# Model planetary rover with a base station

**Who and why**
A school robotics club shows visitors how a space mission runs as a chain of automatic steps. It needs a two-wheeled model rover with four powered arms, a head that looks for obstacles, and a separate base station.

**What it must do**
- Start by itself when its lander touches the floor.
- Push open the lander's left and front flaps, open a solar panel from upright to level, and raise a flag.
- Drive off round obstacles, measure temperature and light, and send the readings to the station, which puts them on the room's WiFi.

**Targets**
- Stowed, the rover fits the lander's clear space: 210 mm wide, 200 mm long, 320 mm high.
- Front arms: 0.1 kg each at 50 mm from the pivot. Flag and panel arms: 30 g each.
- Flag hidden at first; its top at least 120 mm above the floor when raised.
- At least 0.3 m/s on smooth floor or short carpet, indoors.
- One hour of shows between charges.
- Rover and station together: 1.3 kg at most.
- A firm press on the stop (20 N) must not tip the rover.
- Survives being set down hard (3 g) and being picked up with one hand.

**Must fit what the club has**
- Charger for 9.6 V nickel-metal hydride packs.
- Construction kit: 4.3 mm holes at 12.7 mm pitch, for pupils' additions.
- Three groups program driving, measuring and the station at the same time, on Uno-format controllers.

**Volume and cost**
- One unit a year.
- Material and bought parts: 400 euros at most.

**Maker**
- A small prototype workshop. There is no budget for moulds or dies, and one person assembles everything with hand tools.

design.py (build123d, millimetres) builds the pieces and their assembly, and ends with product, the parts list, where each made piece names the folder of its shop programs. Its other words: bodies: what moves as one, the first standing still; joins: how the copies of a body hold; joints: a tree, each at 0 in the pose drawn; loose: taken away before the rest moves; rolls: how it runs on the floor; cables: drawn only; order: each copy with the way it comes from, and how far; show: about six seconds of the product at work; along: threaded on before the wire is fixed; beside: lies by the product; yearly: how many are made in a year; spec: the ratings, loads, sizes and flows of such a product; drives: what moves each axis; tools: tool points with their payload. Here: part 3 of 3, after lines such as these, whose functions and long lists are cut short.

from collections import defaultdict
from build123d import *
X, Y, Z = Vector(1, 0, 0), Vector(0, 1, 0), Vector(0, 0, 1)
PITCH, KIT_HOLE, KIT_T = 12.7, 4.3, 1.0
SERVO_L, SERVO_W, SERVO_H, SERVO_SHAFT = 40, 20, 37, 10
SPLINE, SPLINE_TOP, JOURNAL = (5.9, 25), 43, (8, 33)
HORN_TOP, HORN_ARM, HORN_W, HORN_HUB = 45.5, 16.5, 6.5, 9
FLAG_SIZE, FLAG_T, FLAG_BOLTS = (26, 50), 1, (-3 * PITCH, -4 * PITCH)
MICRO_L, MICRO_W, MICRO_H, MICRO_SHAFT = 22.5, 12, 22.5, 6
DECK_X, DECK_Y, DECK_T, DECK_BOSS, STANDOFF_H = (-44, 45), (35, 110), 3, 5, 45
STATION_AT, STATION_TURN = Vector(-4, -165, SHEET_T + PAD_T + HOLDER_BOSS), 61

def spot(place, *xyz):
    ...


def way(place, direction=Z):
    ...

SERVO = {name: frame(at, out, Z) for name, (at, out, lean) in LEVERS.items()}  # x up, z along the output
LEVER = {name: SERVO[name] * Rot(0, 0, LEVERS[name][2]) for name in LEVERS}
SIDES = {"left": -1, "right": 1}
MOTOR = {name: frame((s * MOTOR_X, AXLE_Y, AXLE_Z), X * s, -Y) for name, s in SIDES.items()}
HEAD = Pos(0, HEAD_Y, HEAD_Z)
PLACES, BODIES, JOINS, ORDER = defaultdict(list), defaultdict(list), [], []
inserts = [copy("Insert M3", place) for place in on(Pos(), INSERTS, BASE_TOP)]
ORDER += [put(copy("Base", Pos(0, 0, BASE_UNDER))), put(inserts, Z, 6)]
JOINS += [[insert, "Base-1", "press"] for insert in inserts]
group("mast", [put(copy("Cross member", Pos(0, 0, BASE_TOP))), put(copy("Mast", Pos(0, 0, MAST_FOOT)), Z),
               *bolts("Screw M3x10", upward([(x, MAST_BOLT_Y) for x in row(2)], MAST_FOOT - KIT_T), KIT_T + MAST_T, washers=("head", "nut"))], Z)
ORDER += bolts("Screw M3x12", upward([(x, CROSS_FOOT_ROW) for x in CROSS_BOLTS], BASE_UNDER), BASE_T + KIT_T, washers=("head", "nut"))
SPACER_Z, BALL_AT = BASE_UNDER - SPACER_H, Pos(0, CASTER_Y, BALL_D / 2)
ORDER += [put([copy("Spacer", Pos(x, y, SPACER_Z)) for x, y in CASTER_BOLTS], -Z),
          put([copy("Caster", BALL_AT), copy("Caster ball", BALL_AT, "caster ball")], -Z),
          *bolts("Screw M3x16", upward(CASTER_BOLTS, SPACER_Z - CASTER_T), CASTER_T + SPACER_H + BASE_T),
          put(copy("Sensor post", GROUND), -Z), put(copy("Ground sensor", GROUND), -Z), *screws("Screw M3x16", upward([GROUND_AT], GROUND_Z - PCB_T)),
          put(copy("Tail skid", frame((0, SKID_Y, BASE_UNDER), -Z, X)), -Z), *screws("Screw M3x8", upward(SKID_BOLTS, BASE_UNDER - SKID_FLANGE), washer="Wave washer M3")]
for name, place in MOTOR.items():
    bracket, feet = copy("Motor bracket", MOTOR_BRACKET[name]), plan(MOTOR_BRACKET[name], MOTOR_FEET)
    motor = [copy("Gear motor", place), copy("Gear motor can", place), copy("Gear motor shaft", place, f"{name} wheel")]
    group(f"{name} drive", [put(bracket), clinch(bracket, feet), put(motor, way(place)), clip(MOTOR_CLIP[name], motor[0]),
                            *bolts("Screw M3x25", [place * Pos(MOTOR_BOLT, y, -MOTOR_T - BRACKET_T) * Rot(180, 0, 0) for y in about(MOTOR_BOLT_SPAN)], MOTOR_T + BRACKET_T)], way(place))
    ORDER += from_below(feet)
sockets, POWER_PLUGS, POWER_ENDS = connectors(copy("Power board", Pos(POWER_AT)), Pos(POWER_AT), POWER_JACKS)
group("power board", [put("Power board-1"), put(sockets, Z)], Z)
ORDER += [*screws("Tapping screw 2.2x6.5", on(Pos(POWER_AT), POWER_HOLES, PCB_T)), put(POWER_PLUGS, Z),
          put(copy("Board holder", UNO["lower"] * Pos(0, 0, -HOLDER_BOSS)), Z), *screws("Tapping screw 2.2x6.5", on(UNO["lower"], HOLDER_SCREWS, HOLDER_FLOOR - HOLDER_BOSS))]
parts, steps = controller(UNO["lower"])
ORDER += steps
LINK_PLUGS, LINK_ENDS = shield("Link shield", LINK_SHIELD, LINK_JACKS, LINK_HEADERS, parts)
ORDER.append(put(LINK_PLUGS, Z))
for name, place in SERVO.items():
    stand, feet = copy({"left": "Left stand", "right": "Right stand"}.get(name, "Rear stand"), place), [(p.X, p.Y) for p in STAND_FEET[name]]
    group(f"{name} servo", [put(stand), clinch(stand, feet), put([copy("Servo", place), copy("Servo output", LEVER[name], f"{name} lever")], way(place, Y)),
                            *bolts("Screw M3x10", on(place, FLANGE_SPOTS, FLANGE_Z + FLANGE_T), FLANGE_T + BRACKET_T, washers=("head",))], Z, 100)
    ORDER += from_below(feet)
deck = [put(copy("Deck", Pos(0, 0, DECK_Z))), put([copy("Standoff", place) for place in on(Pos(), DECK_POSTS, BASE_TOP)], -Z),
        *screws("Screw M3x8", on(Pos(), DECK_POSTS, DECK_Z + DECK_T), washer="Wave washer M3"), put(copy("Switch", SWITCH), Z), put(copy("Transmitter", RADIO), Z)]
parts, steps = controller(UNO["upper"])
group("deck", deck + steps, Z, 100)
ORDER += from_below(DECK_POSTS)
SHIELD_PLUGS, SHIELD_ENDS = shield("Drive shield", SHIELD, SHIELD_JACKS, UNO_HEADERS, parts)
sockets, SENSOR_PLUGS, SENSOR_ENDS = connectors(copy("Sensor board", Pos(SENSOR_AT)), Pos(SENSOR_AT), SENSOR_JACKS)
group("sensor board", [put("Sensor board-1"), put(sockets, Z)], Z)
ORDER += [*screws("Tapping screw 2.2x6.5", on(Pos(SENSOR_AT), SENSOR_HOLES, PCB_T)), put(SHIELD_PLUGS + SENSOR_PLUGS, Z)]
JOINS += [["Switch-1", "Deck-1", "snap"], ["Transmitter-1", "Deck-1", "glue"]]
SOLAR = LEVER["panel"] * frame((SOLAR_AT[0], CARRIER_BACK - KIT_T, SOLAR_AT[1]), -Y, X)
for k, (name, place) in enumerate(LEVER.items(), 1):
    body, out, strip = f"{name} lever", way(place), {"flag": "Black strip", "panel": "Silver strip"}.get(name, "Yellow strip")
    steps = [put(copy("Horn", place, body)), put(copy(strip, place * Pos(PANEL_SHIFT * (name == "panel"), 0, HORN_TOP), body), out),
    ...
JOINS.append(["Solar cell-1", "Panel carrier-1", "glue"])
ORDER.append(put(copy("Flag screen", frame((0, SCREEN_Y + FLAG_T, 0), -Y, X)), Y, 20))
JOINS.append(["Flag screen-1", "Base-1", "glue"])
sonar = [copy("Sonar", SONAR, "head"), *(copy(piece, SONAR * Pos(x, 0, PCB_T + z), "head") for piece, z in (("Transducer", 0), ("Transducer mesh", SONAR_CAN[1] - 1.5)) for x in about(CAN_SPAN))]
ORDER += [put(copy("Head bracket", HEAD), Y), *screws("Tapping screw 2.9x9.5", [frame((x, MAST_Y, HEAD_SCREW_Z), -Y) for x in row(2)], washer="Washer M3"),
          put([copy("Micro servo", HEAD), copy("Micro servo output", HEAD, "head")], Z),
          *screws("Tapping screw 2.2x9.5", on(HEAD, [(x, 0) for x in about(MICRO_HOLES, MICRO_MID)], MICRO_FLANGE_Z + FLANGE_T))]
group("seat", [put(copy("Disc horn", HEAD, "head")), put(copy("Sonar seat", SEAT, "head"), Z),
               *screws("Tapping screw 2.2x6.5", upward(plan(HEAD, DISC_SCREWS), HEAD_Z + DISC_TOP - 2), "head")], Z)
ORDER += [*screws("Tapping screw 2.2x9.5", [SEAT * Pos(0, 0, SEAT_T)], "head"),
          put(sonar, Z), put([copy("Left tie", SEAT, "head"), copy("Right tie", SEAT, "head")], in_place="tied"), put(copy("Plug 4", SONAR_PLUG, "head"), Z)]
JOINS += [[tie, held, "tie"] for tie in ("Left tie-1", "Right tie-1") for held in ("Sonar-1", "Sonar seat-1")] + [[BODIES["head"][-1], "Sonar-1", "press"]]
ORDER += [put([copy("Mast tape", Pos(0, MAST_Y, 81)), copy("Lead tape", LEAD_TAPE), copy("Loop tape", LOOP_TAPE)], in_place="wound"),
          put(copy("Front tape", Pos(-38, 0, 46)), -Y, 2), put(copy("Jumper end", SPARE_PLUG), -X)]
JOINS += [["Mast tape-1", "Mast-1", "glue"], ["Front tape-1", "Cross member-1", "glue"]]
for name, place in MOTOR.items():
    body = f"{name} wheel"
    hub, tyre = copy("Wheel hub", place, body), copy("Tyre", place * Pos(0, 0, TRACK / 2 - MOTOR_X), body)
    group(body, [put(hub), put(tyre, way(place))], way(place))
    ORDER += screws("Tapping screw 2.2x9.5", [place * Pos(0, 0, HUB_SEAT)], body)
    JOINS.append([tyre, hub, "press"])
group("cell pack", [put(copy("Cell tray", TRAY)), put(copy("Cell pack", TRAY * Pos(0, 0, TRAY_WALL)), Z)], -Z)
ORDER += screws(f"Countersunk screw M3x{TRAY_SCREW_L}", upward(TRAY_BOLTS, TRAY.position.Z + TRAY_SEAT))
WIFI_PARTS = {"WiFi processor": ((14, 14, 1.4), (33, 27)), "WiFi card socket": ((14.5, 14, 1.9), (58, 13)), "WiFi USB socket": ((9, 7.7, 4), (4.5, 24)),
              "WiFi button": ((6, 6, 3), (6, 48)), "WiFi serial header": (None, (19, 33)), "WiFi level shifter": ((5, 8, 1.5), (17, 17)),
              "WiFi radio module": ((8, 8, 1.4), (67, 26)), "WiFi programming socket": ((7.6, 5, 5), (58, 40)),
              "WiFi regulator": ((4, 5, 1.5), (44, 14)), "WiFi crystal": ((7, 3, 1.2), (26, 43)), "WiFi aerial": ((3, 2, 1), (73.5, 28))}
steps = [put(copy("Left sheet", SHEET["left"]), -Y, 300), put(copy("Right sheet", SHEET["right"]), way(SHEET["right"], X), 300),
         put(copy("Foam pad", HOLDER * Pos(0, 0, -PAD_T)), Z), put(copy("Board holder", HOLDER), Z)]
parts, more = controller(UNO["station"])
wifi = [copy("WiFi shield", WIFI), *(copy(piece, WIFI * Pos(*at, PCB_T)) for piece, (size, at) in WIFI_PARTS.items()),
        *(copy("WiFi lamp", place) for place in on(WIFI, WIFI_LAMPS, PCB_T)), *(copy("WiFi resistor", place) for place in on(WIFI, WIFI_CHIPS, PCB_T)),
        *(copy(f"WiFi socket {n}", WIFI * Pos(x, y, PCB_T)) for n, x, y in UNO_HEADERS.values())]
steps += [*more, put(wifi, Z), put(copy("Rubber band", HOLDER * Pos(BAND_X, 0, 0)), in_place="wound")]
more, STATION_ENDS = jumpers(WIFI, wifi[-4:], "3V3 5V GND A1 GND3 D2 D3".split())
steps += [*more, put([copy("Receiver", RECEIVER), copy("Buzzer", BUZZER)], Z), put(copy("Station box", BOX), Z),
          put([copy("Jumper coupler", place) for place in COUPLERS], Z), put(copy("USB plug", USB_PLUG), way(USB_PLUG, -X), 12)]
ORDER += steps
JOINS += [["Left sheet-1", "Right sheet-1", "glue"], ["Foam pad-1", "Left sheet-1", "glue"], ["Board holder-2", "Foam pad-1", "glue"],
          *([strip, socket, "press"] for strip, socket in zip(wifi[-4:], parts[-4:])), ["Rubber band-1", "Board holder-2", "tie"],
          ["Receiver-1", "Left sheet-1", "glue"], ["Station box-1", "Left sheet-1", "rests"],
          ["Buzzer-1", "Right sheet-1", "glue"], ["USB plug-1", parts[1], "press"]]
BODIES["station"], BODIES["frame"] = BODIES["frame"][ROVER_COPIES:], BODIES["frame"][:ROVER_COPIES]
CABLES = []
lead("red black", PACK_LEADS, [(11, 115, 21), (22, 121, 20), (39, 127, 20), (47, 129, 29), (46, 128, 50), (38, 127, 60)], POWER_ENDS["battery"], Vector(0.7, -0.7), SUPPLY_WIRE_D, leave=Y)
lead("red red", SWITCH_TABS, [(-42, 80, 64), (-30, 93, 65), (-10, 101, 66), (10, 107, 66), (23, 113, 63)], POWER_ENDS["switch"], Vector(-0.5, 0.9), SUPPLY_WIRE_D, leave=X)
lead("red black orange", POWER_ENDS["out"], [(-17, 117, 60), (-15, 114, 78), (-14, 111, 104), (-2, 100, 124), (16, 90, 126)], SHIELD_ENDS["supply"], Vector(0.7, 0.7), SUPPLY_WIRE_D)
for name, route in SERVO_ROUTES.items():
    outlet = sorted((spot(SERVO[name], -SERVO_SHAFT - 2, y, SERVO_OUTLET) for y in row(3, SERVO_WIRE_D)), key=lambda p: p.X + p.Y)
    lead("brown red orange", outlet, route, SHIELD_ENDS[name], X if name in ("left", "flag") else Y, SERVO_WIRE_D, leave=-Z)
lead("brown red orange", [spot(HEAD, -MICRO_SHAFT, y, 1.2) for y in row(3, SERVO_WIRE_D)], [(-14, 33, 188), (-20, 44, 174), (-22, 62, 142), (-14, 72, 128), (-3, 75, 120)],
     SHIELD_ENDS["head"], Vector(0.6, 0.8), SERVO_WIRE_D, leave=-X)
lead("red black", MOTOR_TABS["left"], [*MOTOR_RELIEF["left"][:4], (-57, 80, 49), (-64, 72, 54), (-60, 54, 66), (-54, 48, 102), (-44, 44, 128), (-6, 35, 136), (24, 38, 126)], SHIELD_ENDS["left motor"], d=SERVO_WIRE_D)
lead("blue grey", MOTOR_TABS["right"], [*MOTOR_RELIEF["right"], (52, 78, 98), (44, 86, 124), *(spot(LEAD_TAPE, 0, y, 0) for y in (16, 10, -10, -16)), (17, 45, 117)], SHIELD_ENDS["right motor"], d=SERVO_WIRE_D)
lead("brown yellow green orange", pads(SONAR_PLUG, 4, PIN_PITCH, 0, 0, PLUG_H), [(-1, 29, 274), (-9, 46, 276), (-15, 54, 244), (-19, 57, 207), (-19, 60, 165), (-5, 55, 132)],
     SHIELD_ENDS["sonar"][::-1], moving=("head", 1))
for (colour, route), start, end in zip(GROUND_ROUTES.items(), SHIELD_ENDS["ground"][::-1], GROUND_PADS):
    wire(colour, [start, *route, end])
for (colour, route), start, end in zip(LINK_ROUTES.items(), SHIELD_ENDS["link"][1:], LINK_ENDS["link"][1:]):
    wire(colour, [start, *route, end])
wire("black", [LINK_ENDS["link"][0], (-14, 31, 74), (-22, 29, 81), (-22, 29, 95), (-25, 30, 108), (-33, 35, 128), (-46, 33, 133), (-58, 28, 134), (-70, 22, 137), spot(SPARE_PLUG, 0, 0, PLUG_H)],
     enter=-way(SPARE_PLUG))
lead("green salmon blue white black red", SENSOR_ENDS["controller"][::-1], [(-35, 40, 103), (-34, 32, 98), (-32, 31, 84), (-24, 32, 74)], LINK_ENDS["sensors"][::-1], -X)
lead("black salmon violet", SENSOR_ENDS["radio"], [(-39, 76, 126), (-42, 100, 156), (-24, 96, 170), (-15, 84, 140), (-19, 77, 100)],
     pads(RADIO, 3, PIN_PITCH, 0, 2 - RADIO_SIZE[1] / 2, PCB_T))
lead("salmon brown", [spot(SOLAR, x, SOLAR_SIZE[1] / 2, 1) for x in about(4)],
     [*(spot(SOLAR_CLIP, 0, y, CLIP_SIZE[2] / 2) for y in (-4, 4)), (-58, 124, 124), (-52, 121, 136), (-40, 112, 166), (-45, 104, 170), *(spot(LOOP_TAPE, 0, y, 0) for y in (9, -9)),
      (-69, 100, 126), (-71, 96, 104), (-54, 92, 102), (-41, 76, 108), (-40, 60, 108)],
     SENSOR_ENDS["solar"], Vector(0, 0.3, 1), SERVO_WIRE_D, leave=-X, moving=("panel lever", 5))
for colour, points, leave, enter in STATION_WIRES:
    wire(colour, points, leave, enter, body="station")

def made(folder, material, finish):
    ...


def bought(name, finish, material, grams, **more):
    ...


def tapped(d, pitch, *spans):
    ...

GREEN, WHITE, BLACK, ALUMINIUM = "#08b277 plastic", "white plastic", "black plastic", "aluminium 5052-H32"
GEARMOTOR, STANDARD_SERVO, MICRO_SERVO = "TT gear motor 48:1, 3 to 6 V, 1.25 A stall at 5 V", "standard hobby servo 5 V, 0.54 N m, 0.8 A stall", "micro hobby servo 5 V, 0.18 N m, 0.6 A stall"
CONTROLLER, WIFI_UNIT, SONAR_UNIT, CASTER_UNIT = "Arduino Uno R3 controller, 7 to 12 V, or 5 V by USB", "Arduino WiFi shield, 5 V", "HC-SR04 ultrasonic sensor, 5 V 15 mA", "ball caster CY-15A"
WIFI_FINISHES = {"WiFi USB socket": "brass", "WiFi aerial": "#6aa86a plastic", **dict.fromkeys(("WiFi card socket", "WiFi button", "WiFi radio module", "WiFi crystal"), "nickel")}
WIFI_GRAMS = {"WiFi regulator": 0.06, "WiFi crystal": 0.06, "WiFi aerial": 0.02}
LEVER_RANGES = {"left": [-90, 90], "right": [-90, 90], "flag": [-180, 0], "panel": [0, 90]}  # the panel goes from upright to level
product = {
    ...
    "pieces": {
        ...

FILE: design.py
        "Motor bracket": made("motor_bracket", ALUMINIUM, "aluminium"), "Left stand": made("left_stand", ALUMINIUM, "aluminium"),
        "Right stand": made("right_stand", ALUMINIUM, "black paint"), "Rear stand": made("rear_stand", ALUMINIUM, "black paint"),
        "Panel carrier": made("carrier", ALUMINIUM, "white paint"),
        "Yellow strip": made("strip", "steel DC01", "#d2a410 paint"), "Black strip": made("strip", "steel DC01", "black paint"),
        "Silver strip": made("strip", "steel DC01", "#a9a6a0 paint"),
        "Flag": made("flag", "card", "#d52b1e paint"), "Flag screen": made("screen", "card", "black paint"), "Left sheet": made("left_sheet", "card", "#55565e paint"), "Right sheet": made("right_sheet", "card", "#4a464e paint"),
        "Power board": made("power_board", "FR4", "green plastic"), "Drive shield": made("drive_shield", "FR4", "blue plastic"), "Sensor board": made("sensor_board", "FR4", "blue plastic"),
        "Link shield": made("link_shield", "FR4", "blue plastic"),
        "Gear motor": bought(GEARMOTOR, "#d9b514 plastic", "ABS", 12), "Gear motor can": bought(GEARMOTOR, "zinc steel", "steel", 16), "Gear motor shaft": bought(GEARMOTOR, WHITE, "acetal (POM)", 1),
        "Tyre": bought("rubber tyre 65 x 21", "black rubber", "rubber", 19),
        "Caster": bought(CASTER_UNIT, "zinc steel", "steel", 19), "Caster ball": bought(CASTER_UNIT, "chrome", "steel", 17),
        "Servo": bought(STANDARD_SERVO, BLACK, "ABS", 40), "Servo output": bought(STANDARD_SERVO, WHITE, "PA6", 2, threads=tapped(3, 0.5, (SPLINE_TOP, SPLINE_TOP - 7))),
        "Horn": bought("cross horn, 25 teeth", WHITE, "PA6", 1.3),
        "Micro servo": bought(MICRO_SERVO, BLACK, "ABS", 10), "Micro servo output": bought(MICRO_SERVO, WHITE, "PA6", 0.5),
        "Disc horn": bought("round horn, 21 teeth", WHITE, "PA6", 0.8),
        "Sonar": bought(SONAR_UNIT, "#1d3f6e plastic", "FR4", 4), "Transducer": bought(SONAR_UNIT, "aluminium", "aluminium", 2.2), "Transducer mesh": bought(SONAR_UNIT, "#2b2626 plastic", "PA6", 0.1),
        **{tie: bought("cable tie 2.5 x 100", "#e8708c plastic", "PA6", 0.3, flexible=True) for tie in ("Left tie", "Right tie")},
        "Solar cell": bought("solar cell 70 x 30, 4 V 45 mA", "#b9b8bf plastic", "glass", 7),
        "Controller": bought(CONTROLLER, "#0d6a8c plastic", "FR4", 14), "Controller USB socket": bought(CONTROLLER, "nickel", "steel", 3.5),
        "Controller supply socket": bought(CONTROLLER, BLACK, "PBT", 1.5), "Controller chip": bought(CONTROLLER, BLACK, "PBT", 3.5),
        **{f"Controller socket {n}": bought(CONTROLLER, BLACK, "PBT", 0.6) for n in (6, 8, 10)},
        "WiFi shield": bought(WIFI_UNIT, "#0b7c94 plastic", "FR4", 18), **{f"WiFi socket {n}": bought(WIFI_UNIT, BLACK, "brass", 0.9) for n in (6, 8, 10)},
        **{part: bought(WIFI_UNIT, WIFI_FINISHES.get(part, BLACK), "PBT", WIFI_GRAMS.get(part, 0.4)) for part in WIFI_PARTS},
        "WiFi lamp": bought(WIFI_UNIT, "#e6dfa8 plastic", "PBT", 0.01), "WiFi resistor": bought(WIFI_UNIT, "nickel", "PBT", 0.01),
        **{f"Pin header {n}": bought(f"pin header 1 x {n}, 2.54 pitch, 3 A", BLACK, "brass", 0.07 * n) for n in (6, 8, 10)},
        "Plug 4": bought("crimp plug 1 x 4, 2.54 pitch, 3 A", BLACK, "PA6", 0.6),
        **{f"{kind} {end} {n}": bought(f"JST {kind} {end}, {n} ways, {amps} A", WHITE, material, grams * n)
           for kind, sizes, amps, grams in (("NV", (2,), 10, 0.5), ("VH", (2, 3), 10, 0.4), ("XH", (2, 3), 3, 0.15), ("PH", (2, 3, 4, 5, 6), 2, 0.08))
           for n in sizes for end, material in (("socket", "brass"), ("plug", "PA6"))},
        "Jumper coupler": bought("jumper wires' pin and socket plugs, mated", BLACK, "PA6", 0.4),
        "Jumper end": bought("jumper wire's pin plug, 2.54 pitch", BLACK, "PA6", 0.2),
        "Ground sensor": bought("TCRT5000 infrared sensor module, 5 V", "blue plastic", "FR4", 3),
        "Transmitter": bought("433 MHz transmitter module, 5 V", "#0f9a5c plastic", "FR4", 2), "Receiver": bought("433 MHz receiver module, 5 V", "#0f9a5c plastic", "FR4", 3),
        "Cell pack": bought("NiMH battery pack 9.6 V 1.6 Ah, eight welded 2/3 A cells, 15 A, with thermal cut-out and leads", "#2f7f4f plastic", "steel", 184),
        "Switch": bought("snap-in rocker switch 19 x 13, 10 A", BLACK, "PA6", 4),
        "Standoff": bought("hexagon standoff M3 x 45, tapped at both ends", "aluminium", "aluminium", 3, threads=tapped(3, 0.5, (0, 8), (STANDOFF_H, STANDOFF_H - 8))),
        "Cable clip": bought("self-adhesive cable clip", BLACK, "PA6", 0.2), "Front tape": bought("clear adhesive tape 12 wide, cut 26 long", "clear", "PET", 0.1, flexible=True),
        "USB plug": bought("USB mains adapter 5 V 1 A with type B lead", BLACK, "PVC", 4),  # the plug's own mass
        "Buzzer": bought("piezo buzzer 5 V", BLACK, "PBT", 1),
        "Rubber band": bought("rubber band 3 x 1", "#f0938c rubber", "rubber", 0.6),
        "Mast tape": bought("clear adhesive tape 12 wide", "clear", "PET", 0.2, flexible=True), "Lead tape": bought("green adhesive tape 30 wide", GREEN, "PVC", 0.3, flexible=True),
        "Loop tape": bought("white adhesive tape 18 wide", WHITE, "PVC", 0.1, flexible=True), "Foam pad": bought("double-sided foam tape 1.5 thick", "dark grey plastic", "foam", 0.5),
        **{name: {"bought": "ISO7045 " + name.split()[-1]} for name in PLACES if name.startswith("Screw")},
        **{name: {"bought": "TAPPING " + name.split()[-1]} for name in PLACES if name.startswith("Tapping")},
        **{name: {"bought": f"{standard} {name.split()[-1]}"} for name in PLACES
           for kind, standard in (("Nut", "ISO4032"), ("Lock nut", "ISO10511"), ("Clinch nut", "CLINCH"), ("Washer", "ISO7089"), ("Wave washer", "DIN137")) if name.startswith(kind)},
        "Countersunk screw M3x20": {"bought": "ISO10642 M3x20"}, "Insert M3": {"bought": "INSERT M3x4"},
    },
    "bodies": BODIES,

    "joins": JOINS,
    "joints": [
        *({"name": f"{name} wheel", "type": "hinge", "on": "frame", "moves": f"{name} wheel", "at": place.position, "axis": X} for name, place in MOTOR.items()),
        {"name": "caster ball", "type": "hinge", "on": "frame", "moves": "caster ball", "at": BALL_AT.position, "axis": X},
        *({"name": f"{name} lever", "type": "hinge", "on": "frame", "moves": f"{name} lever", "at": spot(place, 0, 0, SERVO_H), "axis": way(place), "range": LEVER_RANGES[name]} for name, place in SERVO.items()),
        {"name": "head", "type": "hinge", "on": "frame", "moves": "head", "at": spot(HEAD, 0, 0, MICRO_H), "axis": Z, "range": [-90, 90]},
        {"name": "station", "type": "slide", "on": "frame", "moves": "station", "at": STATION_AT, "axis": -Y, "range": [0, 200], "loose": True},
    ],
    "drives": [
        *({"joint": f"{name} wheel", "by": [f"Gear motor-{k}", f"Gear motor shaft-{k}"], "rated": 0.02, "peak": 0.065, "speed": 850} for k, name in enumerate(MOTOR, 1)),
        *({"joint": f"{name} lever", "by": [f"Servo-{k}", f"Servo output-{k}"], "rated": 0.27, "peak": 0.54, "speed": 300} for k, name in enumerate(SERVO, 1)),
        {"joint": "head", "by": ["Micro servo-1", "Micro servo output-1"], "rated": 0.08, "peak": 0.18, "speed": 600},
    ],
    "tools": [
        *({"on": f"Yellow strip-{k}", "at": spot(LEVER[name], 4 * PITCH, 0, HORN_TOP), "payload_kg": 0.1} for k, name in enumerate(SIDES, 1)),
        {"on": "Black strip-1", "at": spot(LEVER["flag"], FLAG_BOLTS[1], 0, HORN_TOP), "payload_kg": 0.03},
        {"on": "Panel carrier-1", "at": SOLAR.position, "payload_kg": 0.03},
    ],
    "rolls": {"along": -Y, "wheels": [["left wheel", "Tyre-1"], ["right wheel", "Tyre-2"], ["caster ball", "Caster ball-1"]]},
    "beside": ["Left sheet-1", "Right sheet-1"],
    "cables": CABLES,
    "order": ORDER,
    "show": [
        {"move": {"left lever": 80, "right lever": 80}, "seconds": 0.8},
        {"move": {"panel lever": 90}, "seconds": 0.8},
        {"move": {"flag lever": -180, "left lever": 0, "right lever": 0}, "seconds": 1.2},
        {"move": {"head": 70}, "seconds": 0.5},
        {"move": {"head": -70}, "seconds": 0.8},
        {"move": {"head": 0, "roll": -200, "station": 200}, "seconds": 2},
    ],
    "spec": {"grams": 1150, "volts": 9.6, "loads": [{"on": "Switch-1", "newtons": 20, "way": -Z}]},
}
